**Who needs it and why**
- We supply feed-axis units to a large machine builder and need an AC servo motor for them.
- Volume: 30,000 a year. The customer reopens the price every year.

**What it must do**
- 1 kW: 4.77 N m at 2,000 rpm; 14.3 N m peak; 3,000 rpm top speed.
- Runs from a 220 V class three-phase servo drive.
- Position feedback: 17 bit, absolute within one turn.
- Smooth slow feed: cogging at most 2 % of rated torque.
- Shaft load: 490 N radial at the middle of the shaft end, 98 N axial either way. Bearings last 20,000 h at rated speed.
- Horizontal axes only, so no holding brake.

**What it must fit**
- Flange 130 mm square; pilot 110 h7, 6 mm high; four M8 bolts on a 145 mm circle, put in from the motor's side.
- Shaft tip 55 mm ahead of the mounting face: 22 h6 over 47 mm, 8 × 7 mm key, M6 thread in the end.
- Existing cables: MIL-DTL-5015 size 20 box receptacles, patterns 20-18P (power) and 20-29P (feedback), both facing up.

**Limits**
- 165 mm behind the mounting face; 125 mm above the axis without plugs.
- 8 kg.

**Where it works**
- Oil splash and coolant: IP65 with plugs mated.
- Air up to 40 °C, no fan.
- Insulation and earthing to IEC 60034-1.

**Service**
- Feedback unit and receptacles can be replaced without drawing the rotor.

**Cost**
- Works cost at most €160 in the first year, then 3 % less each year.

---

The brief gives me the flange, the shaft end and the plugs. What is left open is everything between them, and the tightest limit there is length: 165 mm for the stator, two bearings and the feedback unit.

**Torque in a short body**

A distributed winding runs smoothly, but its end turns cross each other and need about 25 mm at each end. With one coil on each tooth the potted ends stand out only 6.5 mm in front and 10.3 mm behind. The distributed winding would add some 33 mm and bring the motor to about 180 mm, so it loses. I take twelve teeth and ten poles.

The stator bore is 74 mm and the stack 46 mm long. Rated torque then asks for a shear of 4.77 / (2π × 0.0365² × 0.046) = 12 kPa in the gap, which is reasonable without a fan. With 0.9 T in the gap, 45 mm of magnet and 152 turns a phase, the torque constant is 3/√2 × 2 × 152 × 0.93 × 0.9 × 0.045 × 0.0365 = 0.89 N m/A. I count on 0.85 after skew and leakage: 5.6 A rated, 16.8 A peak. At 3,000 rpm the back EMF between lines is 0.89/3 × 314 × √3 = 161 V, which leaves the 220 V drive some headroom.

Each phase is four coils of 38 turns in series, in 0.95 mm wire: 20 m and 0.49 ohm cold. Hot, the copper loses 3 × 5.6² × 0.68 = 64 W. With an estimated 27 W in the iron, about 90 W must leave through the body and flange.

Separate wound teeth would hold more copper than the 30 % or so I get in a closed ring. But they need joints and a fixture to close the circle, and the price aim speaks against both. The ring stays whole, and a 2.2 mm needle winds it through 3 mm slot mouths. The sheets are M400-50A, 0.5 mm thick, stamped from insulated strip and glued. Five sheets at each end have wider slots, so that the end insulators' skirts overlap the slot liners and give 3.15 mm of creepage.

The rotor carries twenty magnets in two rows. Twelve slots and ten poles cog every 6°, so the rows are offset by 3°. One rotor sheet does both: its poles lie 1.5° off the key tab, and the rear core is turned over. At 3,000 rpm a 9.6 g magnet pulls outward with 0.0096 × 0.034 × 314² = 32 N on 405 mm² of glue, and a glass band backs the glue up. Over the band the gap is 0.7 mm.

**A body around four bolts**

The M8 bolts go in from behind the flange, so the body's corners must stay open. A round body would do that, but gives away surface and the metal for the joint screws. I use a cross: 130 mm over the arms, each 85 mm wide. The inner corners have an 8.5 mm radius, which leaves 2.6 mm of wall; a sharp corner would lie 60.1 mm from the axis and break into the 61 mm radius bore.

The housing is the same section all along, so it is extruded in 6063-T6, which conducts heat better than a casting alloy and needs no draft. Cooling grooves lie where the arms are thick. The shields have hubs, ribs and pockets; at 30,000 a year they pay for die-casting tools, and only their seats, joint faces and holes are machined. The pedestal and encoder cover are cast too.

The stator is shrunk in with 0.18 mm of interference. Heated to 200 °C, the bore opens by about 0.5 mm and the stack drops in. Steel and aluminium lose that grip only 0.18 / (122 × 11.5e-6) = 128 K above room temperature. A spring pin clocks the stack.

**The shaft and what it leans on**

The 490 N acts 44.5 mm ahead of the front bearing's middle, and the bearings are 75 mm apart. The front one carries 490 × 119.5/75 = 781 N, the rear one 291 N. The front one is a 6206, seated in the mounted shield so that the larger load goes straight into the flange. It locates the shaft between a collar and a circlip. The rear 6204 slides, pressed forward by a wave washer of 115 N, more than the 98 N that may push the shaft back.

With 98 N pulling forward, the front bearing sees 213 N axially, or 0.56 × 781 + 2.1 × 213 = 885 N equivalent. At a 19.5 kN rating that is 89,000 h at 2,000 rpm. The rear one lasts longer.

The shaft is C45. Its weakest place is the keyway's end, where I count only the 18 mm that the keyway leaves: 17 MPa in bending and 12.5 MPa in torsion at peak. With a notch factor of 3 on both, that makes √(51² + 3 × 37.5²) = 83 MPa, against a fatigue strength of about 250 MPa.

Torque reaction crosses the front joint. Four M6 at 8 N m clamp with about 6.7 kN each, and at a friction of 0.15 they hold 4 × 6,700 × 0.15 × 0.068 = 270 N m against 14.3.

**Feedback, sealing and wires**

A bare encoder kit is shorter and cheaper, but its disc must be set to a fine gap in clean air, also in the field. I buy a calibrated 17 bit optical unit with its own bearings. It sits on a 1:10 taper behind the rear bearing, and a thin sheet tether keeps its body from turning while giving way to run-out. The tether's slots allow 10° of trim each way.

A fluororubber lip seal runs on a 28 mm track. O-rings seal the shields; 1 mm nitrile gaskets in 0.8 mm recesses seal the rest, so every screw clamps metal on metal.

The housing's wall is too thin for the power receptacle and its solder cups, so a pedestal carries it. Three leads rise from the connection board through a window, with coils of slack that let the receptacle lie 60 mm out for soldering. The earth lead has a lug and screw of its own, and serrated washers bond the shells, pedestal and cover. Five signal wires end in a keyed plug at the encoder.

**Order of building**

The stator is stacked, lined, wound, soldered to its board and potted before it meets the housing. The rotor goes into the front shield's bearing, then the circlip and seal from the front. That group enters the cold housing; the rear shield follows. The encoder is phased with direct current holding the rotor on a pole, and the remaining offset is stored in it. Cover, earth lug, pedestal and power receptacle follow, then labels and key. In service the encoder comes off from the rear under its cover, and its replacement is phased again.

**Check against the brief**

- 4.77 N m at 2,000 rpm, 1 kW: the voltage suffices, with 161 × 2/3 = 107 V of back EMF against 220 V, at 5.6 A; the temperature at 40 °C is to be tested. The polyester slot liners set the winding's limit at 130 °C.
- 14.3 N m peak: 16.8 A by calculation; saturation to be tested.
- 3,000 rpm: met without load, 161 V; the torque left there is to be tested.
- 17 bit, absolute: met by the bought unit.
- Cogging: to be tested.
- Shaft loads, 490 N and 98 N: met, 83 MPa at the keyway. Bearing life: met for fatigue, 89,000 h against 20,000 h; grease life to be tested.
- Flange 130 mm, pilot 110 h7 × 6 mm, four M8 on 145 mm: met. Shaft end 22 h6 × 47 mm, tip at 55 mm, key 8 × 7 mm, M6: met. Plugs 20-18P and 20-29P, facing up: met.
- Length: met, 147.5 of 165 mm. Height above the axis: met, 112.5 of 125 mm.
- Mass: met, 7.0 of 8 kg.
- No fan, no brake: met, neither is fitted.
- IP65, insulation and earthing: to be tested.
- Service: met; a receptacle must be resoldered.
- Cost: not costed; the €160 and the 3 % less each year must both be worked out before release. The closed stator ring, single rotor sheet, extruded housing and standard bearings serve it.

Weak spots that stay open: the shrink fit strains the housing by 0.15 %, about 100 MPa in an even wall, but this gathers at the four 2.6 mm corners and may reach yield there. That stress must be worked out before release, and the wall or the interference changed if it yields; first housings are measured after shrinking. The M6 threads leave 1.5 mm to the arm's side; whether that carries the 6.7 kN is still to be calculated. There is no temperature sensor, so overload protection rests with the drive. I must ask the buyer whether his drive protects this winding; if not, it needs a sensor.

design.py (build123d, millimetres) builds the pieces and their assembly, and ends with product, the parts list, where each made piece names the folder of its shop programs. Its other words: bodies: what moves as one, the first standing still; joins: how the copies of a body hold; joints: a tree, each at 0 in the pose drawn; cables: drawn only; order: each copy with the way it comes from, and how far; show: about six seconds of the product at work; stands: false if it is held, hung or bolted down; mounted: what a wall, door or bench holds; in_place: wound, tied or threaded where it sits; carries: the load of its use; yearly: how many are made in a year; spec: the ratings, loads, sizes and flows of such a product; drives: what moves each axis; tools: tool points with their payload. Part 1 of 2:

FILE: design.py
"""AC servo motor: 130 mm flange, 1 kW, 4.77 N m at 2,000 rpm, with oil seal and optical encoder, without brake.

Pieces on the motor's axis are built along z, which runs from the mounting face to the rear; y is up.
"""
import functools
import math

from build123d import *


# ---- Flange and pilot
FLANGE, FLANGE_T, FLANGE_R = 130, 11.5, 13
PILOT_D, PILOT_H = 110, 6  # h7 spigot of the 130 frame
MOUNT_PCD, MOUNT_D, MOUNT_ANGLE = 145, 9, 45  # for four M8 bolts
FACE_STEPS = [(99, 1), (85, 2.5), (65, 1), (55, 0)]  # rings in the pilot's face, from outside: diameter, depth within it
AXIS_HEIGHT = FLANGE / 2

# ---- Body: a cross of four arms, which leaves room for the mounting bolts
ARM, ARM_R, RECESS_R = 85, 4, 8.5
HOUSING_Z, HOUSING_L = 17.5, 71
GROOVES, GROOVE_W = (28.3, 33.7), 3.5  # cooling grooves, each side of an arm's middle
GROOVE_DEPTH = 4
TIE_PCD, TIE_ANGLE, TIE_D = 136, 34, 6.6  # four M6 at each end of the housing
TIE_SINK_D, TIE_SINK, TIE_THREAD = 13, 6.5, 16
FRONT_BORE, REAR_BORE = 121, 122  # the stator stops on the step between them
SPIGOT_L, SPIGOT_WALL, SPIGOT_PLAY = 4.5, 2.6, 0.03  # the play is that in the housing with its stator in
SEAT_GROWTH = 0.07  # the shrunk stator opens both ends of the housing by this, and the spigots are turned to suit
ORING_CORD, ORING_W, ORING_DEPTH, ORING_AT = 1.5, 2, 1.2, 2.2  # groove; its middle from the joint face
WINDOW_Z, WINDOW_W, WINDOW_L = 80, 20, 6  # lead window
LEAD_IN = 0.5

# ---- Die castings
STOCK, DRAFT, CORE_DRAFT = 0.6, 1.2, 2.5
RIB_T, RIB_ANGLE, RIB_COUNT = 3, 30, 6
POCKET_X, POCKET_Y, POCKET_R, POCKET_FLOOR = (21, 28, 39.5), 61, 61.3, 3.5  # pockets that core out the corners of the shields' arms

# ---- Front shield, inside and back
RELIEF_D, RELIEF_Z = 55, 3.5  # the bearing stops on its outer ring only
SEAL_D, SEAL_W, SEAL_Z, SEAL_STOP_D = 47, 7, -5.5, 42
FRONT_BEARING, FRONT_BEARING_Z = (30, 62, 16), 5  # 6206: bore, outside, width
FRONT_HUB_D, FRONT_HUB_Z = 70, FRONT_BEARING_Z + FRONT_BEARING[2]
FRONT_RIB_Z = 14
BOLT_SEAT_D, CORNER_CORES, CORNER_FLOOR = 16.5, [(4, 78), (4, -65), (3, 180)], 7  # solid under an M8 washer; cored holes outside it: diameter, angle
RETAINER_PCD, RETAINER_ANGLE, RETAINER_THREAD = 74, 90, 9.5  # three M4
RETAINER_T, RETAINER_D, RETAINER_BORE, RETAINER_LOBE = 2.5, 72, 55, 13
RETAINER_SINK_D = 9  # ISO 10642 heads, flush: they face the winding
HUB_FACE_Z = FRONT_HUB_Z - 0.15  # the outer ring stands proud by more than its width tolerance, so the retainer clamps it

# ---- Rear shield; its own z starts at the joint face
REAR_Z, REAR_T, REAR_LUG_T = HOUSING_Z + HOUSING_L, 9.5, 7
REAR_LUG = (48.5, 29, 8)  # step round each screw head: its corner x, y and radius
REAR_BEARING, REAR_BEARING_Z = (20, 47, 14), 81  # 6204
REAR_HUB_D, REAR_FLOOR, REAR_HOLE = 55, 6, 18
WAVE_GAP, WAVE_T, WAVE_D, WAVE_BORE, WAVES, WAVE_PRESS = 2.1, 0.5, 46.5, 40, 4, 0.1  # free height 3: 115 N as fitted
COVER_PILOT_D, COVER_PILOT_H = 78.4, 2.5  # the cover's bore is as cast

# ---- Gaskets: 1 mm nitrile in a recess, which squeezes it by a fifth; every screw clamps metal on metal
GASKET_T, GASKET_GAP, GASKET_PLAY = 1, 0.8, 0.3
LAND_R = 2.3  # of the land round each receptacle screw

# ---- Encoder cover
BODY_L = 147.5
COVER_Z = REAR_Z + REAR_T
COVER_L = BODY_L - COVER_Z
COVER_D, COVER_BORE, COVER_END, COVER_DRAFT = 86, 79, 3, 0.75
COVER_PCD, COVER_EAR_D, COVER_EAR_T, COVER_THREAD = 96, 12, 5.5, 6.8  # four M4
COVER_RECESS_D = 88  # the ears stand on the shield outside it
COVER_PAD_W, COVER_PAD_Y, COVER_PAD_Z, COVER_PORT_D = 43, 50, 27, 29.5
COVER_PAD_T, COVER_PAD_WALL, COVER_RIB_T, COVER_PORT_L = 4.2, 3, 7, 10

# ---- Receptacles: MIL-DTL-5015 box mount, shell size 20, 1 1/4-18 UNEF
SHELL_FLANGE, SHELL_FLANGE_T, SHELL_HOLES = 38.1, 3.2, 29.4
SHELL_D, SHELL_PITCH, SHELL_TURNS, SHELL_TOP, SHELL_BORE = 31.75, 25.4 / 18, 11, 22.2, 27.5
SHELL_BACK_D, SHELL_BACK, INSERT_TOP, PIN_TOP, CUP_L = 28.6, 9, 6, 17, 4
SHELL_THREAD = 5.1  # of the four M3 under a receptacle; blind, so that no water passes the gasket
PHASE_PINS = [(-6.5, 6.5), (0, 6.5), (6.5, 6.5)]  # F, I, B
EARTH_PIN = (0, -8.5)  # E
LIGHT_PINS = [EARTH_PIN, (-7, -5), (7, -5), (-4.2, 2), (4.2, 2), (0, -2.5)]

# ---- Pedestal of the power receptacle
PEDESTAL_Z, PEDESTAL, PEDESTAL_H, PEDESTAL_R = 69, 39.5, 25.3, 3.5
PEDESTAL_ROOM, PEDESTAL_FLOOR, PEDESTAL_SLOT, PEDESTAL_BOSS_R = 33, 3.2, 18.4, 4.3
PEDESTAL_LAND, PEDESTAL_LAND_R = 33, 2  # stands on the housing, inside the gasket
PEDESTAL_SCREWS = (25, 12)  # four M3 inside, across and along
PEDESTAL_GASKET = 40.5
EARTH_AT, LUG_T, LUG_L, LUG_BARREL = (3.25, 58), 0.8, 12, 3.2  # M4 earth screw: x, z
PLAIN_M3 = (3.2, 7, 0.5)  # ISO 7089
LOCK_M3, LOCK_M4 = (3.2, 6, 0.5), (4.3, 8, 0.8)  # DIN 6798 A as tightened: bore, outside, height

# ---- Labels: width, length, front edge
LABEL_T, NAMEPLATE, SERIAL_STRIP = 0.2, (42, 25, 23.3), (30, 6.5, 16.6)

# ---- Shaft
SHAFT_D, SHAFT_TIP, SHOULDER_Z, TRACK_D = 22, -55, -8, 28  # h6 end; the seal runs on the shoulder
KEY_W, KEY_H, KEY_L, KEYWAY_DEPTH = 8, 7, 36, 4  # DIN 6885 A
KEYWAY_W, KEYWAY_L = 7.97, 43  # P9, so that the key sits tight
CORE_KEYWAY_W, CORE_KEYWAY_DEPTH, CORE_TAB_PLAY = 5, 2, 0.1  # clocks the rotor's sheets
KEYWAY_ANGLE = 252
TIP_THREAD, TIP_SINK_D, TIP_CONE_D = 20, 11.5, 7.5  # M6 with a protected centre, DIN 332
CLIP_30, CLIP_PLAY = (28.6, 1.5, 3.5, 5), 0.1  # DIN 471: groove, thickness, back, lug
COLLAR_D, CORE_SEAT_D, REAR_SHOULDER_D, NECK_D = 39, 36, 26, 17
TAPER_Z, TAPER_L, TAPER_D, TAPER, TAIL_THREAD, TAIL_CONE_D = 101.5, 12, 8, 1 / 10, 9, 5  # encoder tail, small end; M4
BEARING_GRIP, CORE_GRIP = 0.012, 0.08  # interference on the diameter

# ---- Stator: 12 teeth
STACK_Z, STACK_L, SHEET_T = 30, 46, 0.5
SHEETS = round(STACK_L / SHEET_T)
TEETH, STATOR_BORE, TOOTH_W = 12, 74, 13
SLOT_MOUTH, SHOE_TIP, SHOE_ROOT, SLOT_FLOOR, SLOT_R = 3, 38.2, 39.8, 54.5, 0.6  # from the axis, along the slot
STATOR_GRIP = 0.18  # shrunk into the housing at 200 C; the aluminium keeps its grip up to 150 C
PIN_AT, PIN_D, PIN_L, PIN_SINK, PIN_PLAY = (7.5, 69), 4, 6, 0.5, 0.2  # spring pin under the pedestal, over a tooth: x, z; it keys the stack to the housing
EARTH_RELIEF = (1, 60.1)  # a step beside the pin's notch clears the earth screw's tip: x, floor
END_SHEETS, SKIRT_T, SKIRT_L, SKIRT_PLAY = 5, 0.85, 2.4, 0.1  # wider slots at each end take the insulator's skirts, which overlap the liners: 3.1 of creepage
LINER_T, LINER_L, LINER_BEND = 0.25, 47, 0.5
LINER_Z = STACK_Z + (STACK_L - LINER_L) / 2
INSULATOR_D, INSULATOR_T, CROWN_H = 114, 1.2, 1.6
WALL_R, WALL_T, WALL_H, WALL_GAP = 55, 1.6, 6.5, 20
TAB_R, TAB_T, TAB_W, TAB_H = 37.7, 1.4, 12, 4.5
WIRE_D, WIRE_PITCH, WIRE_BEND, COIL_R, COIL_END = 1, 1.02, 1.5, 53.6, 1  # round wire, 0.95 under its enamel: 0.49 ohm a phase
CROSSOVER = 3 * WIRE_PITCH  # half the length over which a turn steps to the next place
# The 38 turns: place, counted inward from the yoke, and layer. Two coils leave a lane of 2.5 for a needle 2.2 wide.
# The layers are drawn square on one another; as they nest, the lane is 3, like the slot's mouth
TURNS = [*[(k, 0) for k in range(14)], *[(k, 1) for k in range(12, 0, -1)], *[(k, 2) for k in range(2, 13)], (13, 1)]
COIL_HALF_W, COIL_HALF_L = TOOTH_W / 2 + LINER_T + WIRE_D / 2, STACK_L / 2 + CROWN_H + WIRE_D / 2
STATOR_TURN = -math.degrees(math.atan2(COIL_HALF_W, COIL_R))  # puts the leads' pads under the window
BOARD_T, RING_D, RING_BORE, RING_Z = 1.6, 112.6, 78, STACK_Z + STACK_L + WALL_H
LEAD_PAD_ANGLES = (82.5, 90, 97.5)
POTTING_D, POTTING_DRAFT, POTTING_COVER = 115.2, 1.5, 1.2  # resin over the soldered ends
POTTING_RELIEF = (92, 1)  # in the front face, for the bearing retainer: diameter, depth

# ---- Rotor: 10 poles in two rows, offset by half a cogging period
POLES, SKEW, CORE_FLAT = 10, 3, 32
MAGNET_W, MAGNET_L, MAGNET_T, MAGNET_EDGE, POLE_RIB = 18, 22.5, 4, 1.4, 0.8  # north and south face outward in turn
CORE_HOLE_PCD, CORE_HOLE_D = 49, 6.5
BAND_T = 0.3
PLATE_D, PLATE_T, PLATE_HOLE_PCD, PLATE_HOLE_D = 70, 3, 56, 4  # the holes take balancing putty

# ---- Tether: four pairs of thin links, which give both radial ways and along the axis, and are stiff against turning
TETHER_Z, TETHER_T, TETHER_BORE = 104, 0.3, 18
TETHER_HALF, TETHER_LINK = (27.4, 20.6), 1.2  # half the plate, across and up; the links are its edges
SIDE_WINDOW, TOP_WINDOW = (16.5, 3.7), (23.5, 4.4)  # behind the links: half length, depth
TETHER_SPAN, TETHER_TRIM, TETHER_LOBE, TETHER_NECK = 66, 10, 7.4, 5  # two M3 to the shield, in slots of 10 degrees each way

# ---- Encoder: a calibrated unit of size 48, with its own bearings and a hollow shaft for the 9 mm 1:10 taper
ENCODER_Z = TETHER_Z + TETHER_T  # the body's own z starts here
ENCODER_D, ENCODER_L, ENCODER_STEP, ENCODER_STEP_Y = 48, 23, 17.6, -11  # the socket stands on the step
FOOT_SPAN, FOOT_D, FOOT_H, FOOT_THREAD = 40, 7, 1.5, 7  # two M3 for the tether
HUB_Z, HUB_SEAT, HUB_END, HUB_D, HUB_PLAY, HUB_SLOT = 103, 119, 129, 14, 0.1, 1.5  # the slot takes a screwdriver
SOCKET_Y, SOCKET, SOCKET_PITCH, PLUG_H = -15, (11.9, 4.5, 6), 2, 8  # JST PH, five ways

# ---- Wiring: diameters over the insulation
LEAD_D, SIGNAL_D, CABLE_BEND = 1.5, 1, 3.1  # ETFE on 1 and 0.2 mm2; bends in diameters
# Coils of slack let the power receptacle lie 60 out of the pedestal, where its cups are soldered.
LEAD_COIL, LEAD_LANES = (63.3, 83), (-1.7, -1.7, 1.7)  # front and rear end; the first turn's offset from each cup
EARTH_COIL = (13.5, 58.7, 79, 8.3)  # round the phase leads: half width, front, rear, height over the housing
HARNESS_LOOP, HARNESS_PITCH = (24, 25, 15), 1.5

# ---- Ratings
VOLTS, WATTS, GRAMS, RATED, PEAK, TOP_RPM, RADIAL_LOAD, AXIAL_LOAD = 220, 1000, 7000, 4.77, 14.3, 3000, 490, 98


def polar(r, angle):
    return r * math.cos(math.radians(angle)), r * math.sin(math.radians(angle))


def ring_of(pcd, count, start=0):
    return [polar(pcd / 2, start + 360 * k / count) for k in range(count)]


def square_of(across, along):
    return [(i * across / 2, j * along / 2) for i, j in ((1, 1), (-1, 1), (-1, -1), (1, -1))]


def turned_by(points, angle):
    c, s = polar(1, angle)
    return [(x * c - y * s, x * s + y * c, *rest) for x, y, *rest in points]


def mirrored(half):
    """An outline from its half at y > 0."""
    return [*half, *[(x, -y, *rest) for x, y, *rest in reversed(half)]]


def lean(height, angle):
    return height * math.tan(math.radians(angle))


def bent(corners, closed=False):
    """Straight runs and tangent arcs through corners (point, radius)."""
    points, ends = [Vector(p) for p, _ in corners], []
    for k, (corner, (_, radius)) in enumerate(zip(points, corners)):
        come, go = (corner - points[k - 1]).normalized(), (points[(k + 1) % len(points)] - corner).normalized()
        back = lean(radius, come.get_angle(go) / 2)
        ends.append((corner - come * back, come, corner + go * back))
    edges = []
    for k, (start, come, end) in enumerate(ends):
        if (k or closed) and (start - ends[k - 1][2]).length > 1e-6:
            edges.append(Edge.make_line(ends[k - 1][2], start))
        if (end - start).length > 1e-6:
            edges.append(Edge.make_tangent_arc(start, come, end))
    return Wire(edges)


def outline(points, plane=Plane.XY):
    """A sketch through corners (x, y), or (x, y, radius)."""
    with BuildSketch(plane) as sketch:
        add(Face(bent([((x, y), sum(radius)) for x, y, *radius in points], closed=True)))
    return sketch.sketch


def section(points):
    """The half section of a round piece, through corners (r, z)."""
    return outline(points, Plane.XZ)


def tube(bore, outside, start, end):
    return section([(bore / 2, start), (outside / 2, start), (outside / 2, end), (bore / 2, end)])


def circles(points, d, plane=Plane.XY):
    with BuildSketch(plane) as sketch:
        with Locations(*points):
            Circle(d / 2)
    return sketch.sketch


def level(z):
    return Plane.XY.offset(z)


def tapped(d, pitch, depth):
    """The room of a blind tapped hole, from z = 0 down: the thread, then the rest of the tap drill and its point."""
    r, end = (d - pitch) / 2, -depth - 1.6 * pitch
    with BuildPart() as hole:
        revolve(section([(0, 0), (d / 2, 0), (d / 2, -depth), (r, -depth), (r, end), (0, end - lean(r, 20))]), Axis.Z)
    return hole.part


def cross(grooved=False):
    """Corners of the body's outline."""
    half, arm, w = FLANGE / 2, ARM / 2, GROOVE_W / 2
    side = [(half, arm, ARM_R)]
    for at in reversed(GROOVES if grooved else ()):
        side += [(half, at + w, 0.5), (half - GROOVE_DEPTH, at + w, 1.5), (half - GROOVE_DEPTH, at - w, 1.5), (half, at - w, 0.5)]
    quarter = [*mirrored(side)[::-1], (arm, arm, RECESS_R)]
    return [p for k in range(4) for p in turned_by(quarter, 90 * k)]


def arm_pockets(z):
    """Wedges between the round wall and the outline: a long one in each arm's free corner, and a short one beside its screw."""
    start, short, long = POCKET_X

    def wedge(end, side):
        nx, ny = polar(1, math.degrees(math.asin((start + end) / 2 / POCKET_R)))  # its slanted side touches the round wall
        return [(POCKET_Y, side * start, 1.1), (POCKET_Y, side * end, 1.5), ((POCKET_R - end * ny) / nx, side * end, 1.5),
                ((POCKET_R - start * ny) / nx, side * start, 1.1)]

    with BuildSketch(level(z)) as sketch:
        with PolarLocations(0, 4):
            add(outline(wedge(long, -1)))
            add(outline(wedge(short, 1)))
    return sketch.sketch


def spigot_line(bore, face, way):
    """Corners (r, z) of a shield's spigot and joint face; way: 1 if the spigot points to the rear."""
    r = (bore + SEAT_GROWTH - SPIGOT_PLAY) / 2
    corners = [(r - SPIGOT_WALL - 1, SPIGOT_L), (r - LEAD_IN, SPIGOT_L), (r, SPIGOT_L - LEAD_IN), (r, 0), (CROSS_REACH, 0)]
    return [(x, face + way * z) for x, z in corners]


def oring_groove(bore, z):
    return tube(bore - 2 * ORING_DEPTH, bore + SEAT_GROWTH, z - ORING_W / 2, z + ORING_W / 2)


def outside_of(line, way):
    """What the lathe takes off outside a line of corners (r, z), working from the end that way points to."""
    return section([*line, (line[-1][0], line[0][1] + way), (line[0][0], line[0][1] + way)])


def inside_of(line, way):
    return section([*line, (0, line[-1][1]), (0, line[0][1] + way), (line[0][0], line[0][1] + way)])


CROSS_REACH, FLANGE_REACH = math.hypot(FLANGE, ARM) / 2, math.hypot(FLANGE, FLANGE) / 2 - FLANGE_R / 3
TIES, MOUNTS = ring_of(TIE_PCD, 4, TIE_ANGLE), ring_of(MOUNT_PCD, 4, MOUNT_ANGLE)
RETAINER_SCREWS, COVER_SCREWS = ring_of(RETAINER_PCD, 3, RETAINER_ANGLE), ring_of(COVER_PCD, 4, 45)
TETHER_SCREWS, FEET = ring_of(TETHER_SPAN, 2), ring_of(FOOT_SPAN, 2, 90)
SHELL_SCREWS, FLOOR_SCREWS = square_of(SHELL_HOLES, SHELL_HOLES), square_of(*PEDESTAL_SCREWS)
SIGNAL_PINS = [(0, 0), *ring_of(9.2, 5, 90), *ring_of(18, 11, 90)]


# ======== Frame

def corner_cores(z):
    with BuildSketch(level(z)) as sketch:
        with PolarLocations(MOUNT_PCD / 2, 4, MOUNT_ANGLE):
            for d, angle in CORNER_CORES:
                with Locations(polar((BOLT_SEAT_D + d) / 2, angle)):
                    Circle(d / 2)
    return sketch.sketch


@functools.cache
def front_casting():
    pilot, spigot, hub = PILOT_D / 2, FRONT_BORE / 2, FRONT_HUB_D / 2
    seal, seat, seal_floor = SEAL_D / 2, FRONT_BEARING[1] / 2, SEAL_Z + SEAL_W
    spigot_top, hub_top = HOUSING_Z + SPIGOT_L + STOCK, HUB_FACE_Z + STOCK
    face, depth = [], 0
    for d, next_depth in FACE_STEPS:
        face += [(d / 2 + 0.3, depth - PILOT_H, 0.5), (d / 2 - 0.3, next_depth - PILOT_H, 0.5)]
        depth = next_depth
    with BuildPart() as casting:
        with BuildSketch(level(-STOCK)):
            RectangleRounded(FLANGE, FLANGE, FLANGE_R)
        extrude(amount=FLANGE_T + STOCK, taper=DRAFT)
        extrude(outline(cross(), level(-STOCK)), HOUSING_Z + 2 * STOCK, taper=DRAFT)
        revolve(section([(0, -PILOT_H), *face[::-1], (pilot + 0.4, -PILOT_H), (pilot + 0.7, -STOCK), (pilot, 1), (spigot, HOUSING_Z),
                         (spigot + 0.6, HOUSING_Z), (spigot + 0.4, spigot_top), (0, spigot_top)]), Axis.Z)
        # the room for the winding's front end, round the bearing hub
        room = spigot - SPIGOT_WALL
        revolve(section([(0, spigot_top), (0, hub_top), (hub, hub_top), (hub + 0.9, -0.5, 2), (pilot - 7, -0.5, 3), (pilot - 2.5, 3.5, 3),
                         (room - 0.7, 3.5, 2), (room, spigot_top)]), Axis.Z, mode=Mode.SUBTRACT)
        with BuildSketch(level(-1)):
            with PolarLocations((hub + room) / 2, RIB_COUNT, RIB_ANGLE):
                Rectangle(room - hub + 4, RIB_T + 1.2)
        extrude(amount=FRONT_RIB_Z + 1, taper=CORE_DRAFT)
        extrude(circles(RETAINER_SCREWS, 8.9, level(-1)), hub_top + 1, taper=DRAFT)
        # cored pockets, seats and holes
        extrude(corner_cores(HOUSING_Z + STOCK), CORNER_FLOOR - HOUSING_Z - STOCK, taper=CORE_DRAFT, mode=Mode.SUBTRACT)
        extrude(arm_pockets(HOUSING_Z + STOCK), POCKET_FLOOR - HOUSING_Z - STOCK, taper=CORE_DRAFT, mode=Mode.SUBTRACT)
        revolve(section([(0, -PILOT_H), (seal - 0.3, -PILOT_H), (seal - 0.8, seal_floor - STOCK, 0.8), (SEAL_STOP_D / 2 - 0.7, seal_floor - STOCK),
                         (SEAL_STOP_D / 2 - 0.4, RELIEF_Z), (RELIEF_D / 2, RELIEF_Z, 0.8), (RELIEF_D / 2 + 0.3, FRONT_BEARING_Z + STOCK),
                         (seat - 1, FRONT_BEARING_Z + STOCK, 1), (seat - 0.3, hub_top), (0, hub_top)]), Axis.Z, mode=Mode.SUBTRACT)
        with BuildSketch(level(FRONT_BEARING_Z + 2)):
            with PolarLocations(RELIEF_D / 2 + 0.3, len(RETAINER_SCREWS), RETAINER_ANGLE):
                RectangleRounded(4, 9, 1.5)
        extrude(amount=-FRONT_BEARING_Z - 2, taper=CORE_DRAFT + 1, mode=Mode.SUBTRACT)
        extrude(circles(MOUNTS, MOUNT_D - 0.5, level(FLANGE_T)), -FLANGE_T - STOCK, taper=CORE_DRAFT, mode=Mode.SUBTRACT)
        extrude(circles(TIES, TIE_SINK_D - 0.5, level(-STOCK)), TIE_SINK, taper=CORE_DRAFT + 1, mode=Mode.SUBTRACT)
        extrude(circles(TIES, TIE_D - 0.5, level(HOUSING_Z + STOCK)), TIE_SINK - HOUSING_Z - 2 * STOCK, taper=CORE_DRAFT, mode=Mode.SUBTRACT)
    return casting.part


PILOT_LINE = [(PILOT_D / 2 - 2 * LEAD_IN, -PILOT_H - LEAD_IN), (PILOT_D / 2 - 0.01, LEAD_IN - PILOT_H), (PILOT_D / 2 - 0.01, 0), (FLANGE_REACH, 0)]
SEAL_LINE = [(SEAL_D / 2 + 0.6, -PILOT_H - LEAD_IN), (SEAL_D / 2, LEAD_IN - PILOT_H), (SEAL_D / 2, SEAL_Z + SEAL_W), (SEAL_STOP_D / 2 - 1.5, SEAL_Z + SEAL_W)]
FRONT_SEAT_LINE = [(RETAINER_PCD / 2 + 6, HUB_FACE_Z), (FRONT_BEARING[1] / 2 + LEAD_IN, HUB_FACE_Z), (FRONT_BEARING[1] / 2, HUB_FACE_Z - LEAD_IN),
                   (FRONT_BEARING[1] / 2, FRONT_BEARING_Z), (SEAL_STOP_D / 2, FRONT_BEARING_Z), (SEAL_STOP_D / 2, 0)]


def make_front_shield():
    with BuildPart() as shield:
        add(front_casting())
        revolve(outside_of(PILOT_LINE, -1), Axis.Z, mode=Mode.SUBTRACT)
        revolve(inside_of(SEAL_LINE, -1), Axis.Z, mode=Mode.SUBTRACT)
        revolve(outside_of(spigot_line(FRONT_BORE, HOUSING_Z, 1), 1), Axis.Z, mode=Mode.SUBTRACT)
        revolve(oring_groove(FRONT_BORE, HOUSING_Z + ORING_AT), Axis.Z, mode=Mode.SUBTRACT)
        revolve(inside_of(FRONT_SEAT_LINE, 1), Axis.Z, mode=Mode.SUBTRACT)
        extrude(circles(MOUNTS, MOUNT_D), FLANGE_T, mode=Mode.SUBTRACT)
        extrude(circles(TIES, TIE_D), HOUSING_Z, mode=Mode.SUBTRACT)
        extrude(circles(TIES, TIE_SINK_D), TIE_SINK, mode=Mode.SUBTRACT)
        with Locations(*[(x, y, HUB_FACE_Z) for x, y in RETAINER_SCREWS]):
            add(tapped(4, 0.7, RETAINER_THREAD), mode=Mode.SUBTRACT)
    return shield.part


HOUSING_TOP = Plane((0, FLANGE / 2, -HOUSING_Z), x_dir=(-1, 0, 0), z_dir=(0, 1, 0))  # x as seen from the front, y from the mounting face
STATOR_SEAT_LINE = [(REAR_BORE / 2 + 1.5 * LEAD_IN, HOUSING_L + 0.5), (REAR_BORE / 2, HOUSING_L - 1), (REAR_BORE / 2, STACK_Z - HOUSING_Z),
                    (FRONT_BORE / 2, STACK_Z - HOUSING_Z)]


def make_housing():
    with BuildPart() as housing:
        extrude(outline(cross(grooved=True)), HOUSING_L)
        revolve(inside_of([*STATOR_SEAT_LINE, (FRONT_BORE / 2, 1), (FRONT_BORE / 2 + LEAD_IN, 0)], 1), Axis.Z, mode=Mode.SUBTRACT)
        with Locations(*[Location((x, y, z), (turn, 0, 0)) for x, y in TIES for z, turn in ((0, 180), (HOUSING_L, 0))]):
            add(tapped(6, 1, TIE_THREAD), mode=Mode.SUBTRACT)
        # under the pedestal: lead window, earth screw, stator pin and four M3
        with BuildSketch(HOUSING_TOP):
            with Locations((0, WINDOW_Z)):
                SlotOverall(WINDOW_W, WINDOW_L)
            with Locations(EARTH_AT):
                Circle(4 / 2)
            with Locations(PIN_AT):
                Circle(PIN_D / 2)
            with Locations(*[(x, y + PEDESTAL_Z) for x, y in FLOOR_SCREWS]):
                Circle(3 / 2)
        extrude(amount=-10, mode=Mode.SUBTRACT)
    return housing.part


REAR_HUB_Z, REAR_POCKET_Z = REAR_BEARING_Z - REAR_Z, REAR_BEARING_Z + REAR_BEARING[2] + WAVE_GAP - REAR_Z
REAR_TOP, POST_TOP = REAR_T + COVER_PILOT_H, TETHER_Z - REAR_Z


@functools.cache
def rear_casting():
    spigot, hub, seat, pilot = REAR_BORE / 2, REAR_HUB_D / 2, REAR_BEARING[1] / 2, COVER_PILOT_D / 2
    room, spigot_end, hub_end = spigot - SPIGOT_WALL, -SPIGOT_L - STOCK, REAR_HUB_Z - STOCK
    x, y, radius = REAR_LUG
    with BuildPart() as casting:
        extrude(outline(cross(), level(-STOCK)), REAR_T + 2 * STOCK, taper=DRAFT + 0.3)
        with BuildSketch(level(REAR_T + STOCK)):
            with PolarLocations(0, 4):
                add(outline([(x, y, radius), (FLANGE / 2 + 5, y), (FLANGE / 2 + 5, ARM / 2 + 12), (x, ARM / 2 + 12)]))
        extrude(amount=REAR_LUG_T - REAR_T - STOCK, taper=2 * CORE_DRAFT, mode=Mode.SUBTRACT)
        revolve(section([(0, hub_end), (hub, hub_end), (hub + 0.1, spigot_end), (spigot + 0.4, spigot_end), (spigot + 0.6, 0), (pilot + 0.7, 0),
                         (pilot + 0.7, REAR_T), (pilot + 0.4, REAR_TOP), (0, REAR_TOP)]), Axis.Z)
        revolve(section([(hub, hub_end), (hub + 0.7, REAR_FLOOR, 2), (room - 0.6, REAR_FLOOR, 2), (room, spigot_end), (room, hub_end)]),
                Axis.Z, mode=Mode.SUBTRACT)
        with BuildSketch(level(REAR_FLOOR + 1)):
            with PolarLocations((hub + room) / 2, 4, 45):
                Rectangle(room - hub + 3, RIB_T + 0.8)
        extrude(amount=-REAR_FLOOR, taper=CORE_DRAFT + 1)
        extrude(circles(COVER_SCREWS, 9.5, level(REAR_FLOOR + 1)), -REAR_FLOOR - 1.5, taper=CORE_DRAFT + 1)
        extrude(circles(TETHER_SCREWS, 8.4, level(REAR_TOP)), POST_TOP - REAR_TOP, taper=CORE_DRAFT + 1)
        revolve(section([(0, hub_end), (seat - 0.3, hub_end), (seat - 1, REAR_POCKET_Z - STOCK, 1), (REAR_HOLE / 2 - 0.3, REAR_POCKET_Z - STOCK),
                         (REAR_HOLE / 2 - 0.7, REAR_TOP), (0, REAR_TOP)]), Axis.Z, mode=Mode.SUBTRACT)
        extrude(arm_pockets(REAR_T + STOCK), POCKET_FLOOR - 1 - REAR_T - STOCK, taper=CORE_DRAFT + 1, mode=Mode.SUBTRACT)
        extrude(circles(TIES, TIE_D - 0.5, level(REAR_LUG_T)), -REAR_LUG_T - STOCK, taper=CORE_DRAFT + 1, mode=Mode.SUBTRACT)
    return casting.part


REAR_SEAT_R = REAR_BEARING[1] / 2 + 0.01  # H7: the outer ring slides as the shaft warms
REAR_SEAT_LINE = [(REAR_HUB_D / 2 + 1, REAR_HUB_Z), (REAR_SEAT_R + LEAD_IN, REAR_HUB_Z), (REAR_SEAT_R, REAR_HUB_Z + LEAD_IN), (REAR_SEAT_R, REAR_POCKET_Z),
                  (REAR_HOLE / 2, REAR_POCKET_Z), (REAR_HOLE / 2, REAR_TOP + 1)]
COVER_SEAT_LINE = [(COVER_PILOT_D / 2 - 2 * LEAD_IN, REAR_TOP + LEAD_IN), (COVER_PILOT_D / 2, REAR_TOP - LEAD_IN), (COVER_PILOT_D / 2, REAR_T), (CROSS_REACH, REAR_T)]


def make_rear_shield():
    with BuildPart() as shield:
        add(rear_casting())
        revolve(outside_of(spigot_line(REAR_BORE, 0, -1), -1), Axis.Z, mode=Mode.SUBTRACT)
        revolve(oring_groove(REAR_BORE, -ORING_AT), Axis.Z, mode=Mode.SUBTRACT)
        revolve(inside_of(REAR_SEAT_LINE, -1), Axis.Z, mode=Mode.SUBTRACT)
        revolve(outside_of(COVER_SEAT_LINE, 1), Axis.Z, mode=Mode.SUBTRACT)
        extrude(circles(TIES, TIE_D), REAR_LUG_T, mode=Mode.SUBTRACT)
        extrude(circles(TETHER_SCREWS, 3), POST_TOP, mode=Mode.SUBTRACT)
        with Locations(*[(x, y, REAR_T) for x, y in COVER_SCREWS]):
            add(tapped(4, 0.7, COVER_THREAD), mode=Mode.SUBTRACT)
    return shield.part


COVER_PAD = Plane((0, COVER_PAD_Y, COVER_PAD_Z), x_dir=(-1, 0, 0), z_dir=(0, 1, 0))


def between_lands(reach, play=0):
    """Corners of a receptacle gasket's recess: a cross that leaves a land under each screw."""
    r = LAND_R + play
    edge = SHELL_HOLES / 2 - r
    return [p for k in range(4) for p in turned_by([(reach, edge, 0.5), (edge, edge, r), (edge, reach, 0.5)], 90 * k)]


def cover_outline(z, pad_y):
    with BuildSketch(level(z)) as sketch:
        Circle(COVER_D / 2)
        add(outline([(COVER_PAD_W / 2, 0), (COVER_PAD_W / 2, pad_y, 3), (-COVER_PAD_W / 2, pad_y, 3), (-COVER_PAD_W / 2, 0)]))
        fillet([v for v in sketch.vertices() if abs(math.hypot(v.X, v.Y) - COVER_D / 2) < 0.01 and abs(v.Y) > 1], 2)
    return sketch.sketch


def cover_room(z):
    """The cover's inside; the pad keeps a rib under each row of screws."""
    x, rib, rib_x = COVER_PAD_W / 2 - COVER_PAD_WALL, COVER_PAD_Y - COVER_RIB_T, SHELL_HOLES / 2 - 2.7
    side = [(x, 0), (x, rib, 2), (rib_x, rib, 2), (rib_x - 3, COVER_PAD_Y - COVER_PAD_T, 2.5)]
    with BuildSketch(level(z)) as sketch:
        Circle(COVER_BORE / 2)
        add(outline([*side, *[(-x, *rest) for x, *rest in reversed(side)]]))
        fillet([v for v in sketch.vertices() if abs(math.hypot(v.X, v.Y) - COVER_BORE / 2) < 0.01 and v.Y > 1], 2)
    return sketch.sketch


@functools.cache
def cover_casting():
    pad_y = COVER_PAD_Y + 1
    with BuildPart() as casting:
        extrude(cover_outline(-STOCK, pad_y), COVER_L + STOCK, taper=COVER_DRAFT)
        fillet(casting.faces().sort_by(Axis.Z)[-1].edges(), 2)
        with BuildSketch(level(-STOCK)):
            with PolarLocations(COVER_PCD / 2 - 5, 4, 45):
                SlotCenterToCenter(10, COVER_EAR_D)
        extrude(amount=COVER_EAR_T + STOCK, taper=CORE_DRAFT)
        extrude(cover_room(-STOCK), COVER_L + STOCK - COVER_END, taper=2 * COVER_DRAFT, mode=Mode.SUBTRACT)
        fillet(casting.faces().filter_by(Plane.XY).sort_by(Axis.Z)[-2].edges(), 0.6)
    return casting.part


def make_encoder_cover():
    with BuildPart() as cover:
        add(cover_casting())
        split(bisect_by=Plane.XY)
        split(bisect_by=COVER_PAD, keep=Keep.BOTTOM)
        with BuildSketch():
            Circle(COVER_RECESS_D / 2)
            Rectangle(COVER_PAD_W + 4, COVER_PAD_Y + 2, align=(Align.CENTER, Align.MIN))
        extrude(amount=GASKET_GAP, mode=Mode.SUBTRACT)
        extrude(outline(between_lands(COVER_PAD_Z + 2), COVER_PAD), -GASKET_GAP, mode=Mode.SUBTRACT)
        extrude(circles(COVER_SCREWS, 4.5), COVER_EAR_T, mode=Mode.SUBTRACT)
        extrude(circles([(0, 0)], COVER_PORT_D, COVER_PAD), -COVER_PORT_L, mode=Mode.SUBTRACT)
        with Locations(*[COVER_PAD.location * Pos(x, y) for x, y in SHELL_SCREWS]):
            add(tapped(3, 0.5, SHELL_THREAD), mode=Mode.SUBTRACT)
    return cover.part


def make_cover_gasket():
    with BuildPart() as gasket:
        extrude(cover_outline(0, COVER_PAD_Y - GASKET_GAP), GASKET_T)
        extrude(cover_room(0), GASKET_T, mode=Mode.SUBTRACT)
    return gasket.part


def make_receptacle_gasket():
    with BuildPart() as gasket:
        extrude(outline(between_lands(SHELL_FLANGE / 2, GASKET_PLAY)), GASKET_T)
        extrude(circles([(0, 0)], COVER_PORT_D), GASKET_T, mode=Mode.SUBTRACT)
    return gasket.part


@functools.cache
def pedestal_casting():
    top, room, boss = PEDESTAL_H + STOCK, PEDESTAL_ROOM / 2, SHELL_HOLES / 2 - PEDESTAL_BOSS_R
    corner = [(room, boss, 1.5), (boss, boss, PEDESTAL_BOSS_R), (boss, room, 1.5)]
    with BuildPart() as casting:
        with BuildSketch(level(-STOCK)):
            RectangleRounded(PEDESTAL, PEDESTAL, PEDESTAL_R)
        extrude(amount=top + STOCK, taper=DRAFT)
        extrude(outline([p for k in range(4) for p in turned_by(corner, 90 * k)], level(top)), PEDESTAL_FLOOR - top, taper=2, mode=Mode.SUBTRACT)
        with BuildSketch(level(PEDESTAL_FLOOR)):
            RectangleRounded(PEDESTAL_SLOT + 0.6, PEDESTAL_ROOM - 2, 2)
        extrude(amount=-PEDESTAL_FLOOR - STOCK, taper=2 * CORE_DRAFT, mode=Mode.SUBTRACT)
    return casting.part


def make_pedestal():
    with BuildPart() as pedestal:
        add(pedestal_casting())
        split(bisect_by=Plane.XY)
        split(bisect_by=level(PEDESTAL_H), keep=Keep.BOTTOM)
        with BuildSketch():
            Rectangle(PEDESTAL_GASKET, PEDESTAL_GASKET)
            RectangleRounded(PEDESTAL_LAND, PEDESTAL_LAND, PEDESTAL_LAND_R, mode=Mode.SUBTRACT)
        extrude(amount=GASKET_GAP, mode=Mode.SUBTRACT)
        extrude(outline(between_lands(PEDESTAL / 2 + 1), level(PEDESTAL_H)), -GASKET_GAP, mode=Mode.SUBTRACT)
        extrude(circles(FLOOR_SCREWS, 3.4), PEDESTAL_FLOOR, mode=Mode.SUBTRACT)
        with Locations(*[(x, y, PEDESTAL_H) for x, y in SHELL_SCREWS]):
            add(tapped(3, 0.5, SHELL_THREAD), mode=Mode.SUBTRACT)
    return pedestal.part


def make_pedestal_gasket():
    opening = PEDESTAL_LAND + 2 * GASKET_PLAY
    with BuildPart() as gasket:
        with BuildSketch():
            RectangleRounded(PEDESTAL_GASKET, PEDESTAL_GASKET, PEDESTAL_R)
            RectangleRounded(opening, opening, PEDESTAL_LAND_R + GASKET_PLAY, mode=Mode.SUBTRACT)
        extrude(amount=GASKET_T)
    return gasket.part


def label(size):
    with BuildPart() as film:
        with BuildSketch():
            RectangleRounded(size[0], size[1], 1)
        extrude(amount=LABEL_T)
    return film.part


def make_nameplate():
    return label(NAMEPLATE)


def make_serial_strip():
    return label(SERIAL_STRIP)


def lobed(d, lobes, lobe_d, bore):
    """A ring with round lobes at the given points."""
    with BuildSketch() as sketch:
        Circle(d / 2)
        for x, y in lobes:
            with PolarLocations(math.hypot(x, y) - 7, 1, math.degrees(math.atan2(y, x))):
                SlotCenterToCenter(14, lobe_d)
        fillet([v for v in sketch.vertices() if abs(math.hypot(v.X, v.Y) - d / 2) < 0.01 and min(math.dist((v.X, v.Y), p) for p in lobes) < 1.5 * lobe_d], 1.5)
        Circle(bore / 2, mode=Mode.SUBTRACT)
    return sketch.sketch


def retainer_blank():
    with BuildPart() as retainer:
        extrude(lobed(RETAINER_D, RETAINER_SCREWS, RETAINER_LOBE, RETAINER_BORE), RETAINER_T)
        extrude(circles(RETAINER_SCREWS, 4.5), RETAINER_T, mode=Mode.SUBTRACT)
    return retainer.part


def make_bearing_retainer():
    with BuildPart() as retainer:
        add(retainer_blank())
        with Locations(*[(x, y, RETAINER_T) for x, y in RETAINER_SCREWS]):
            CounterSinkHole(4.5 / 2, RETAINER_SINK_D / 2, RETAINER_T, counter_sink_angle=90)
    return retainer.part


# ======== Stator

def slot_side(along, wider=0):
    """Half the slot's width at that distance from the axis."""
    half = math.pi / TEETH
    return along * math.tan(half) - (TOOTH_W / 2 - wider) / math.cos(half)


SHOE_SLOPE = (slot_side(SHOE_ROOT) - SLOT_MOUTH / 2) / (SHOE_ROOT - SHOE_TIP)


def slot(wider=0):
    """Corners of a slot, each of its walls moved out by wider."""
    mouth, floor, side_slope = SLOT_MOUTH / 2 + wider, SLOT_FLOOR + wider, math.tan(math.pi / TEETH)
    tip = SHOE_TIP + wider * (1 - math.hypot(1, SHOE_SLOPE)) / SHOE_SLOPE
    root = tip + (slot_side(tip, wider) - mouth) / (SHOE_SLOPE - side_slope)
    return mirrored([(STATOR_BORE / 2 - 2, mouth), (tip, mouth, 0.3), (root, slot_side(root, wider), SLOT_R + wider),
                     (floor, slot_side(floor, wider), SLOT_R + wider)])


def toothed(d, bore, wider=0):
    with BuildSketch() as sketch:
        Circle(d / 2)
        Circle(bore / 2, mode=Mode.SUBTRACT)
        with PolarLocations(0, TEETH):
            add(outline(slot(wider)), mode=Mode.SUBTRACT)
    return sketch.sketch


def notch():
    """Corners of the keyway for the stator pin, and of the step beside it."""
    near, far = (-PIN_AT[0] + side * (PIN_D + PIN_PLAY) / 2 for side in (1, -1))
    floor, top, (step, step_floor) = FLANGE / 2 - PIN_SINK - PIN_L - PIN_PLAY, REAR_BORE / 2 + 1, EARTH_RELIEF
    return turned_by([(far, top), (far, floor, 0.3), (near, floor, 0.3), (near, step_floor, 0.3), (-step, step_floor, 0.3), (-step, top)], -STATOR_TURN)


def stator_sheet(wider):
    with BuildPart() as sheet:
        extrude(toothed(REAR_BORE + STATOR_GRIP, STATOR_BORE, wider), SHEET_T)
        extrude(outline(notch()), SHEET_T, mode=Mode.SUBTRACT)
    return sheet.part


def make_stator_lamination():
    return stator_sheet(0)


def make_end_lamination():
    return stator_sheet(SKIRT_T + SKIRT_PLAY)


@functools.cache
def make_end_insulator():
    wall, bore = WALL_R + WALL_T, STATOR_BORE + 0.8
    with BuildPart() as insulator:
        revolve(section([(WALL_R, 0), (wall, 0), (wall - 0.15, WALL_H), (WALL_R + 0.15, WALL_H)]), Axis.Z)
        gap = outline([(-WALL_GAP / 2, INSULATOR_T), (WALL_GAP / 2, INSULATOR_T), (WALL_GAP / 2 + 0.3, WALL_H), (-WALL_GAP / 2 - 0.3, WALL_H)], Plane.YZ)
        extrude(gap.rotate(Axis.Z, 90 - STATOR_TURN), INSULATOR_D, dir=(*polar(1, 90 - STATOR_TURN), 0), mode=Mode.SUBTRACT)
        extrude(toothed(INSULATOR_D, bore), INSULATOR_T)
        # a skirt in each slot
        with BuildSketch():
            add(toothed(INSULATOR_D, bore))
            add(toothed(FLANGE, STATOR_BORE, SKIRT_T), mode=Mode.SUBTRACT)
        extrude(amount=-SKIRT_L)
        # on each tooth: a crown that the wire bends over, and a tab that keeps it out of the bore
        foot, top = TOOTH_W / 2 - 0.2, COIL_HALF_W - WIRE_BEND - 0.1
        crown = extrude(outline([(-foot, INSULATOR_T), (foot, INSULATOR_T), (top, CROWN_H), (-top, CROWN_H)], Plane.YZ.offset(TAB_R + 1)),
                        COIL_R + WIRE_D / 2 - TAB_R - 1, dir=(1, 0, 0), mode=Mode.PRIVATE)
        with PolarLocations(0, TEETH, 180 / TEETH):
            add(crown)
        with BuildSketch(level(INSULATOR_T)):
            with PolarLocations(TAB_R + TAB_T / 2, TEETH, 180 / TEETH):
                Rectangle(TAB_T, TAB_W)
        extrude(amount=TAB_H - INSULATOR_T, taper=1.5)
    return insulator.part


def liner_line():
    """Corners of the liner's outside, which lies against the slot."""
    return mirrored([(SHOE_TIP + 0.2, SLOT_MOUTH / 2 + 0.2 * SHOE_SLOPE), (SHOE_ROOT, slot_side(SHOE_ROOT)), (SLOT_FLOOR, slot_side(SLOT_FLOOR))])


@functools.cache
def make_slot_liner():
    with BuildPart() as liner:
        with BuildSketch():
            with BuildLine():
                FilletPolyline(*liner_line(), radius=LINER_BEND + LINER_T)
                offset(amount=LINER_T, side=Side.RIGHT)
            make_face()
        extrude(amount=LINER_L)
    return liner.part


def coil_corners():
    """The wire's path round a tooth that lies along x: (corner, bend radius), from the start lead to the finish lead."""
    lead = STACK_L / 2 + WALL_H + BOARD_T + COIL_END
    corners, last, top = [], None, 0
    for place, layer in TURNS:
        w, front, bend = (size + layer * WIRE_PITCH for size in (COIL_HALF_W, COIL_HALF_L, WIRE_BEND))
        x, top = COIL_R - place * WIRE_PITCH, max(top, front)
        if last:
            corners += [((last[0], -last[1], top), last[2]), ((last[0], -CROSSOVER, top), WIRE_BEND), ((x, CROSSOVER, top), WIRE_BEND), ((x, w, top), bend)]
        else:
            corners += [((x, w, lead), 0)]
        corners += [((x, w, -front), bend), ((x, -w, -front), bend)]
        last = x, w, bend
    return [*corners, ((x, -w, lead), 0)]


def make_coil():
    with BuildPart() as coil:
        with BuildSketch(Plane(coil_corners()[0][0])):
            Circle(WIRE_D / 2)
        sweep(path=bent(coil_corners()))
    return coil.part


TOOTH_ANGLES = [STATOR_TURN + (k + 0.5) * 360 / TEETH for k in range(TEETH)]
COIL_STARTS, COIL_FINISHES = ([turned_by([coil_corners()[end][0][:2]], a)[0] for a in TOOTH_ANGLES] for end in (0, -1))
LEAD_PADS = [polar(math.hypot(*COIL_STARTS[0]), a) for a in LEAD_PAD_ANGLES]
COIL_HOLE, LEAD_HOLE = 1.2, 1.6


def make_connection_board():
    with BuildPart() as board:
        with BuildSketch():
            Circle(RING_D / 2)
            Circle(RING_BORE / 2, mode=Mode.SUBTRACT)
        extrude(amount=BOARD_T)
        extrude(circles(COIL_STARTS + COIL_FINISHES, COIL_HOLE), BOARD_T, mode=Mode.SUBTRACT)
        extrude(circles(LEAD_PADS, LEAD_HOLE), BOARD_T, mode=Mode.SUBTRACT)
    return board.part


def coil_room():
    """What a coil and its two ends take up."""
    innermost, top = map(max, zip(*TURNS))
    w, l, bend = (size + top * WIRE_PITCH + WIRE_D / 2 for size in (COIL_HALF_W, COIL_HALF_L, WIRE_BEND))
    with BuildPart() as room:
        with BuildSketch(Plane.YZ.offset(COIL_R + WIRE_D / 2)):
            RectangleRounded(2 * w, 2 * l, bend)
        extrude(amount=-innermost * WIRE_PITCH - WIRE_D)
        with Locations(*[coil_corners()[end][0] for end in (0, -1)]):
            Box(WIRE_D, WIRE_D, STACK_L / 2, align=(Align.CENTER, Align.CENTER, Align.MAX))
    return room.part


def lead_run(k):
    """A phase lead's straight run from its pad through the window, slanting away from the rear shield's spigot."""
    return Vector(*LEAD_PADS[k], RING_Z - LEAD_D / 2), Vector(-PHASE_PINS[k][0] - LEAD_LANES[k], FLANGE / 2 + LEAD_D, WINDOW_Z - 0.5)


def make_potting():
    """Cast under vacuum before the stator goes into the housing. Two mould cups close on the stack's end faces, inside its notch,
    and a mandrel of the stack's bore comes in from each end. The resin between the turns is left out"""
    r, bore, stack_end = POTTING_D / 2, STATOR_BORE / 2, STACK_Z + STACK_L
    front, rear, (relief_d, relief) = STACK_Z - WALL_H, RING_Z + BOARD_T + COIL_END + POTTING_COVER, POTTING_RELIEF
    front_draft, rear_draft = lean(STACK_Z - front, POTTING_DRAFT), lean(rear - stack_end, POTTING_DRAFT)
    with BuildPart() as resin:
        revolve(section([(bore, STACK_Z), (bore + front_draft, front + relief), (relief_d / 2, front + relief), (relief_d / 2 + relief, front),
                         (r - front_draft, front), (r, STACK_Z), (r, stack_end), (r - rear_draft, rear), (bore + rear_draft, rear), (bore, stack_end)]), Axis.Z)
        for start, end in map(lead_run, range(len(LEAD_PADS))):
            extrude(circles([(0, 0)], LEAD_D + 0.3, Plane(start, z_dir=end - start).offset(-1)), (end - start).length, mode=Mode.SUBTRACT)
        extrude(circles([(0, 0)], RING_D, level(RING_Z)) - circles([(0, 0)], RING_BORE, level(RING_Z)), BOARD_T, mode=Mode.SUBTRACT)
        with Locations(Location((0, 0, STACK_Z), (0, 0, STATOR_TURN))):
            add(extrude(toothed(FLANGE, STATOR_BORE - 1), STACK_L, mode=Mode.PRIVATE), mode=Mode.SUBTRACT)
        with Locations(Pos(0, 0, STACK_Z) * Rot(0, 0, STATOR_TURN) * Rot(0, 180, 0), Pos(0, 0, stack_end) * Rot(0, 0, STATOR_TURN)):
            add(make_end_insulator(), mode=Mode.SUBTRACT)
        with Locations(*[Location((0, 0, LINER_Z), (0, 0, a - 180 / TEETH)) for a in TOOTH_ANGLES]):
            add(make_slot_liner(), mode=Mode.SUBTRACT)
        with Locations(*[Location((0, 0, STACK_Z + STACK_L / 2), (0, 0, a)) for a in TOOTH_ANGLES]):
            add(coil_room(), mode=Mode.SUBTRACT)
    return resin.part


# ======== Rotor

CLIP_Z, PLATE_Z, CORE_END = FRONT_BEARING_Z - CLIP_30[1], STACK_Z - PLATE_T, STACK_Z + STACK_L + PLATE_T
CORE_KEYWAY_Z = STACK_Z - CORE_KEYWAY_W / 2
TAIL_Z, TIP_CONE_Z = TAPER_Z + TAPER_L, SHAFT_TIP + lean((TIP_SINK_D - TIP_CONE_D) / 2, 30)


def taper_r(z):
    return (TAPER_D + (TAIL_Z - z) * TAPER) / 2


def shaft_front():
    """Corners (r, z) from the tip to the collar."""
    end, track, journal = SHAFT_D / 2 - 0.003, TRACK_D / 2, (FRONT_BEARING[0] + BEARING_GRIP) / 2
    seal_end = SEAL_Z + SEAL_W + 0.1
    return [(end - LEAD_IN, SHAFT_TIP), (end, SHAFT_TIP + LEAD_IN), (end, SHOULDER_Z, 1.2), (track - LEAD_IN, SHOULDER_Z), (track, SHOULDER_Z + 1.2),
            (track, seal_end), (journal - 0.3, seal_end), (journal, seal_end + 0.3), (journal, FRONT_HUB_Z, 0.5), (COLLAR_D / 2, FRONT_HUB_Z)]


def shaft_rear():
    """Corners (r, z) from the tail to the collar."""
    seat, journal, journal_end = (CORE_SEAT_D + CORE_GRIP) / 2, (REAR_BEARING[0] + BEARING_GRIP) / 2, REAR_BEARING_Z + REAR_BEARING[2] + 1
    return [(taper_r(TAIL_Z) - 0.3, TAIL_Z), (taper_r(TAIL_Z - 0.3), TAIL_Z - 0.3), (taper_r(TAPER_Z), TAPER_Z, 0.5), (NECK_D / 2, TAPER_Z),
            (NECK_D / 2, journal_end, 0.5), (journal - LEAD_IN, journal_end), (journal, journal_end - LEAD_IN), (journal, REAR_BEARING_Z, 0.5),
            (REAR_SHOULDER_D / 2, REAR_BEARING_Z), (REAR_SHOULDER_D / 2, CORE_END + 1, 0.5), (seat - LEAD_IN, CORE_END + 1), (seat, CORE_END),
            (seat, PLATE_Z), (COLLAR_D / 2, PLATE_Z)]

def make_shaft():
    sink, cone, tail_cone = TIP_SINK_D / 2, TIP_CONE_D / 2, TAIL_CONE_D / 2
    with BuildPart() as shaft:
        revolve(section([(0, SHAFT_TIP), *shaft_front(), *shaft_rear()[::-1], (0, TAIL_Z)]), Axis.Z)
        revolve(tube(CLIP_30[0], COLLAR_D, CLIP_Z - CLIP_PLAY, FRONT_BEARING_Z), Axis.Z, mode=Mode.SUBTRACT)
        revolve(section([(0, SHAFT_TIP), (sink, SHAFT_TIP), (cone, TIP_CONE_Z), (0, TIP_CONE_Z + lean(cone, 60))]), Axis.Z, mode=Mode.SUBTRACT)
        revolve(section([(0, TAIL_Z), (tail_cone, TAIL_Z), (0, TAIL_Z - lean(tail_cone, 60))]), Axis.Z, mode=Mode.SUBTRACT)
        with Locations(Location((0, 0, SHAFT_TIP), (180, 0, 0))):
            add(tapped(6, 1, TIP_THREAD), mode=Mode.SUBTRACT)
        with Locations((0, 0, TAIL_Z)):
            add(tapped(4, 0.7, TAIL_THREAD), mode=Mode.SUBTRACT)
        with BuildSketch(Plane.YZ.offset(SHAFT_D / 2 - KEYWAY_DEPTH)):
            with Locations((0, SHAFT_TIP)):
                SlotOverall(2 * KEYWAY_L, KEYWAY_W, rotation=90)
        extrude(amount=KEYWAY_DEPTH, mode=Mode.SUBTRACT)
        with BuildSketch(Plane.YZ.offset(CORE_SEAT_D / 2 - CORE_KEYWAY_DEPTH)):
            with Locations((0, CORE_END + 1)):
                SlotOverall(2 * (CORE_END + 1 - CORE_KEYWAY_Z), CORE_KEYWAY_W, rotation=90)
        extrude(amount=2 * CORE_KEYWAY_DEPTH, mode=Mode.SUBTRACT)
    return shaft.part


def make_key():
    with BuildPart() as key:
        with BuildSketch(Plane.YZ):
            SlotOverall(KEY_L, KEY_W, rotation=90)
        extrude(amount=KEY_H)
    return key.part


def core_outline():
    """Corners of a rotor lamination: a flat for each magnet, and a rib between two."""
    edge = MAGNET_W / 2 + 0.05
    pole = mirrored([(CORE_FLAT + POLE_RIB, edge, 0.3), (CORE_FLAT, edge)])[::-1]
    return [p for k in range(POLES) for p in turned_by(pole, 360 * k / POLES)]


def make_rotor_lamination():
    """The poles lie half the skew off the key tab, so the rear core, which is turned over, is offset by all of it."""
    tab = mirrored([(CORE_SEAT_D / 2 - CORE_KEYWAY_DEPTH + 0.3, (CORE_KEYWAY_W - CORE_TAB_PLAY) / 2, 0.3), (CORE_SEAT_D / 2 + 1, (CORE_KEYWAY_W - CORE_TAB_PLAY) / 2)])
    with BuildPart() as sheet:
        extrude(outline(turned_by(core_outline(), -SKEW / 2)), SHEET_T)
        with BuildSketch():
            Circle(CORE_SEAT_D / 2)
            add(outline(tab), mode=Mode.SUBTRACT)
            add(circles(ring_of(CORE_HOLE_PCD, POLES, -SKEW / 2), CORE_HOLE_D))
        extrude(amount=SHEET_T, mode=Mode.SUBTRACT)
    return sheet.part


def make_magnet():
    w = MAGNET_W / 2
    with BuildPart() as magnet:
        with BuildSketch():
            with BuildLine():
                Polyline((MAGNET_EDGE, -w), (0, -w), (0, w), (MAGNET_EDGE, w))
                ThreePointArc((MAGNET_EDGE, w), (MAGNET_T, 0), (MAGNET_EDGE, -w))
            make_face()
        extrude(amount=MAGNET_L)
    return magnet.part


def make_rotor_band():
    d = 2 * (CORE_FLAT + MAGNET_T)
    with BuildPart() as band:
        revolve(tube(d, d + 2 * BAND_T, 0, STACK_L), Axis.Z)
    return band.part


def make_balancing_plate():
    with BuildPart() as plate:
        revolve(tube(CORE_SEAT_D, PLATE_D, 0, PLATE_T), Axis.Z)
        extrude(circles(ring_of(PLATE_HOLE_PCD, POLES), PLATE_HOLE_D), PLATE_T, mode=Mode.SUBTRACT)
    return plate.part


# ======== Encoder

def tether_window(edge, half, depth):
    """Corners of the window behind the links of the edge at x = edge."""
    x = edge - TETHER_LINK
    return mirrored([(x - depth, half - depth, 1), (x, half, 0.5)])


def trim_slot():
    return Edge.make_circle(TETHER_SPAN / 2, start_angle=-TETHER_TRIM, end_angle=TETHER_TRIM)


def make_tether():
    x, y = TETHER_HALF
    with BuildPart() as tether:
        with BuildSketch() as plate:
            RectangleRounded(2 * x, 2 * y, 2)
            Circle(TETHER_BORE / 2, mode=Mode.SUBTRACT)
            with PolarLocations(0, 2):
                add(outline(tether_window(x, *SIDE_WINDOW)), mode=Mode.SUBTRACT)
                add(outline(turned_by(tether_window(y, *TOP_WINDOW), 90)), mode=Mode.SUBTRACT)
                add(outline(mirrored([(x, TETHER_NECK / 2), (TETHER_SPAN / 2, TETHER_NECK / 2)])))
                SlotArc(trim_slot(), TETHER_LOBE)
                SlotArc(trim_slot(), 3.4, mode=Mode.SUBTRACT)
            add(circles(FEET, TETHER_LOBE))
            roots = [v for v in plate.vertices() if abs(abs(v.Y) - TETHER_NECK / 2) < 0.01 or (abs(v.X) < TETHER_LOBE and 0 < y + 0.01 - abs(v.Y) < TETHER_LINK + 0.02)]
            fillet(roots, 0.6)
            add(circles(FEET, 3.2), mode=Mode.SUBTRACT)
        extrude(amount=TETHER_T)
    return tether.part


def make_encoder_body():
    """The bought encoder's case. Its bearings, glass disc, optics and board are left out"""
    r, bore = ENCODER_D / 2, (HUB_D + HUB_PLAY) / 2
    with BuildPart() as body:
        revolve(section([(bore, FOOT_H), (r, FOOT_H, 0.5), (r, ENCODER_L, 1.5), (bore, ENCODER_L)]), Axis.Z)
        extrude(circles(FEET, FOOT_D), FOOT_H)
        with Locations((0, ENCODER_STEP_Y, ENCODER_STEP)):
            Box(ENCODER_D, ENCODER_D, ENCODER_L, align=(Align.CENTER, Align.MAX, Align.MIN), mode=Mode.SUBTRACT)
        extrude(circles(FEET, 3), FOOT_THREAD, mode=Mode.SUBTRACT)
    return body.part


def make_encoder_hub():
    """The bought encoder's shaft. Its thread for jacking it off the taper is left out"""
    r, hole, sink = HUB_D / 2, 4.5 / 2, 8 / 2
    line = [(r, HUB_END), (r, HUB_Z), (taper_r(HUB_Z) + 0.3, HUB_Z), (taper_r(HUB_Z + 0.3), HUB_Z + 0.3), (taper_r(TAIL_Z + 1), TAIL_Z + 1),
            (hole, TAIL_Z + 1), (hole, HUB_SEAT), (sink, HUB_SEAT), (sink, HUB_END)]
    with BuildPart() as hub:
        revolve(section([(x, z - HUB_Z) for x, z in line]), Axis.Z)
        with Locations((0, 0, HUB_END - HUB_Z)):
            Box(2 * HUB_D, HUB_SLOT, 2 * HUB_SLOT, mode=Mode.SUBTRACT)
    return hub.part


SOCKET_Z, SOCKET_PINS = ENCODER_Z + ENCODER_STEP, [((k - 2) * SOCKET_PITCH, SOCKET_Y) for k in range(5)]


# ======== Bought parts

def make_socket():
    w, d, h = SOCKET
    with BuildPart() as socket:
        Box(w, d, h, align=(Align.CENTER, Align.CENTER, Align.MIN))
        with Locations((0, 0, 1.5)):
            Box(w - 1, d - 1, h, align=(Align.CENTER, Align.CENTER, Align.MIN), mode=Mode.SUBTRACT)
            with Locations((0, -d / 2)):
                Box(6, 2, h, align=(Align.CENTER, Align.CENTER, Align.MIN), mode=Mode.SUBTRACT)
    return socket.part


def make_plug():
    w, d, _ = SOCKET
    with BuildPart() as plug:
        with BuildSketch(level(1.5)):
            Rectangle(w - 1, d - 1)
            with Locations((0, 0.5 - d / 2)):
                Rectangle(5.8, 1)
        extrude(amount=PLUG_H - 1.5)
    return plug.part


def ball_track(bore, outside, width, more=0):
    with BuildSketch(Plane.XZ) as sketch:
        with Locations(((bore + outside) / 4, width / 2)):
            Circle(0.14 * (outside - bore) + more)
    return sketch.sketch


def inner_ring(bore, outside, width):
    with BuildPart() as ring:
        revolve(tube(bore, bore + 0.32 * (outside - bore), 0, width), Axis.Z)
        chamfer(ring.edges().filter_by(GeomType.CIRCLE).group_by(SortBy.RADIUS)[0], 0.3 if bore < 20 else 0.6)
        revolve(ball_track(bore, outside, width, 0.03), Axis.Z, mode=Mode.SUBTRACT)
    return ring.part


def outer_ring(bore, outside, width):
    """With the balls, drawn as their track, and both seals, which lie a little below the faces."""
    gap, land, r, edge = bore / 2 + 0.16 * (outside - bore) + 0.3, outside / 2 - 0.13 * (outside - bore), outside / 2, 0.3
    half = [(gap, 0.3), (land, 0.3), (land, 0), (r - edge, 0), (r, edge)]
    with BuildPart() as ring:
        revolve(section([*half, *[(x, width - z) for x, z in reversed(half)]]), Axis.Z)
        revolve(ball_track(bore, outside, width), Axis.Z)
    return ring.part
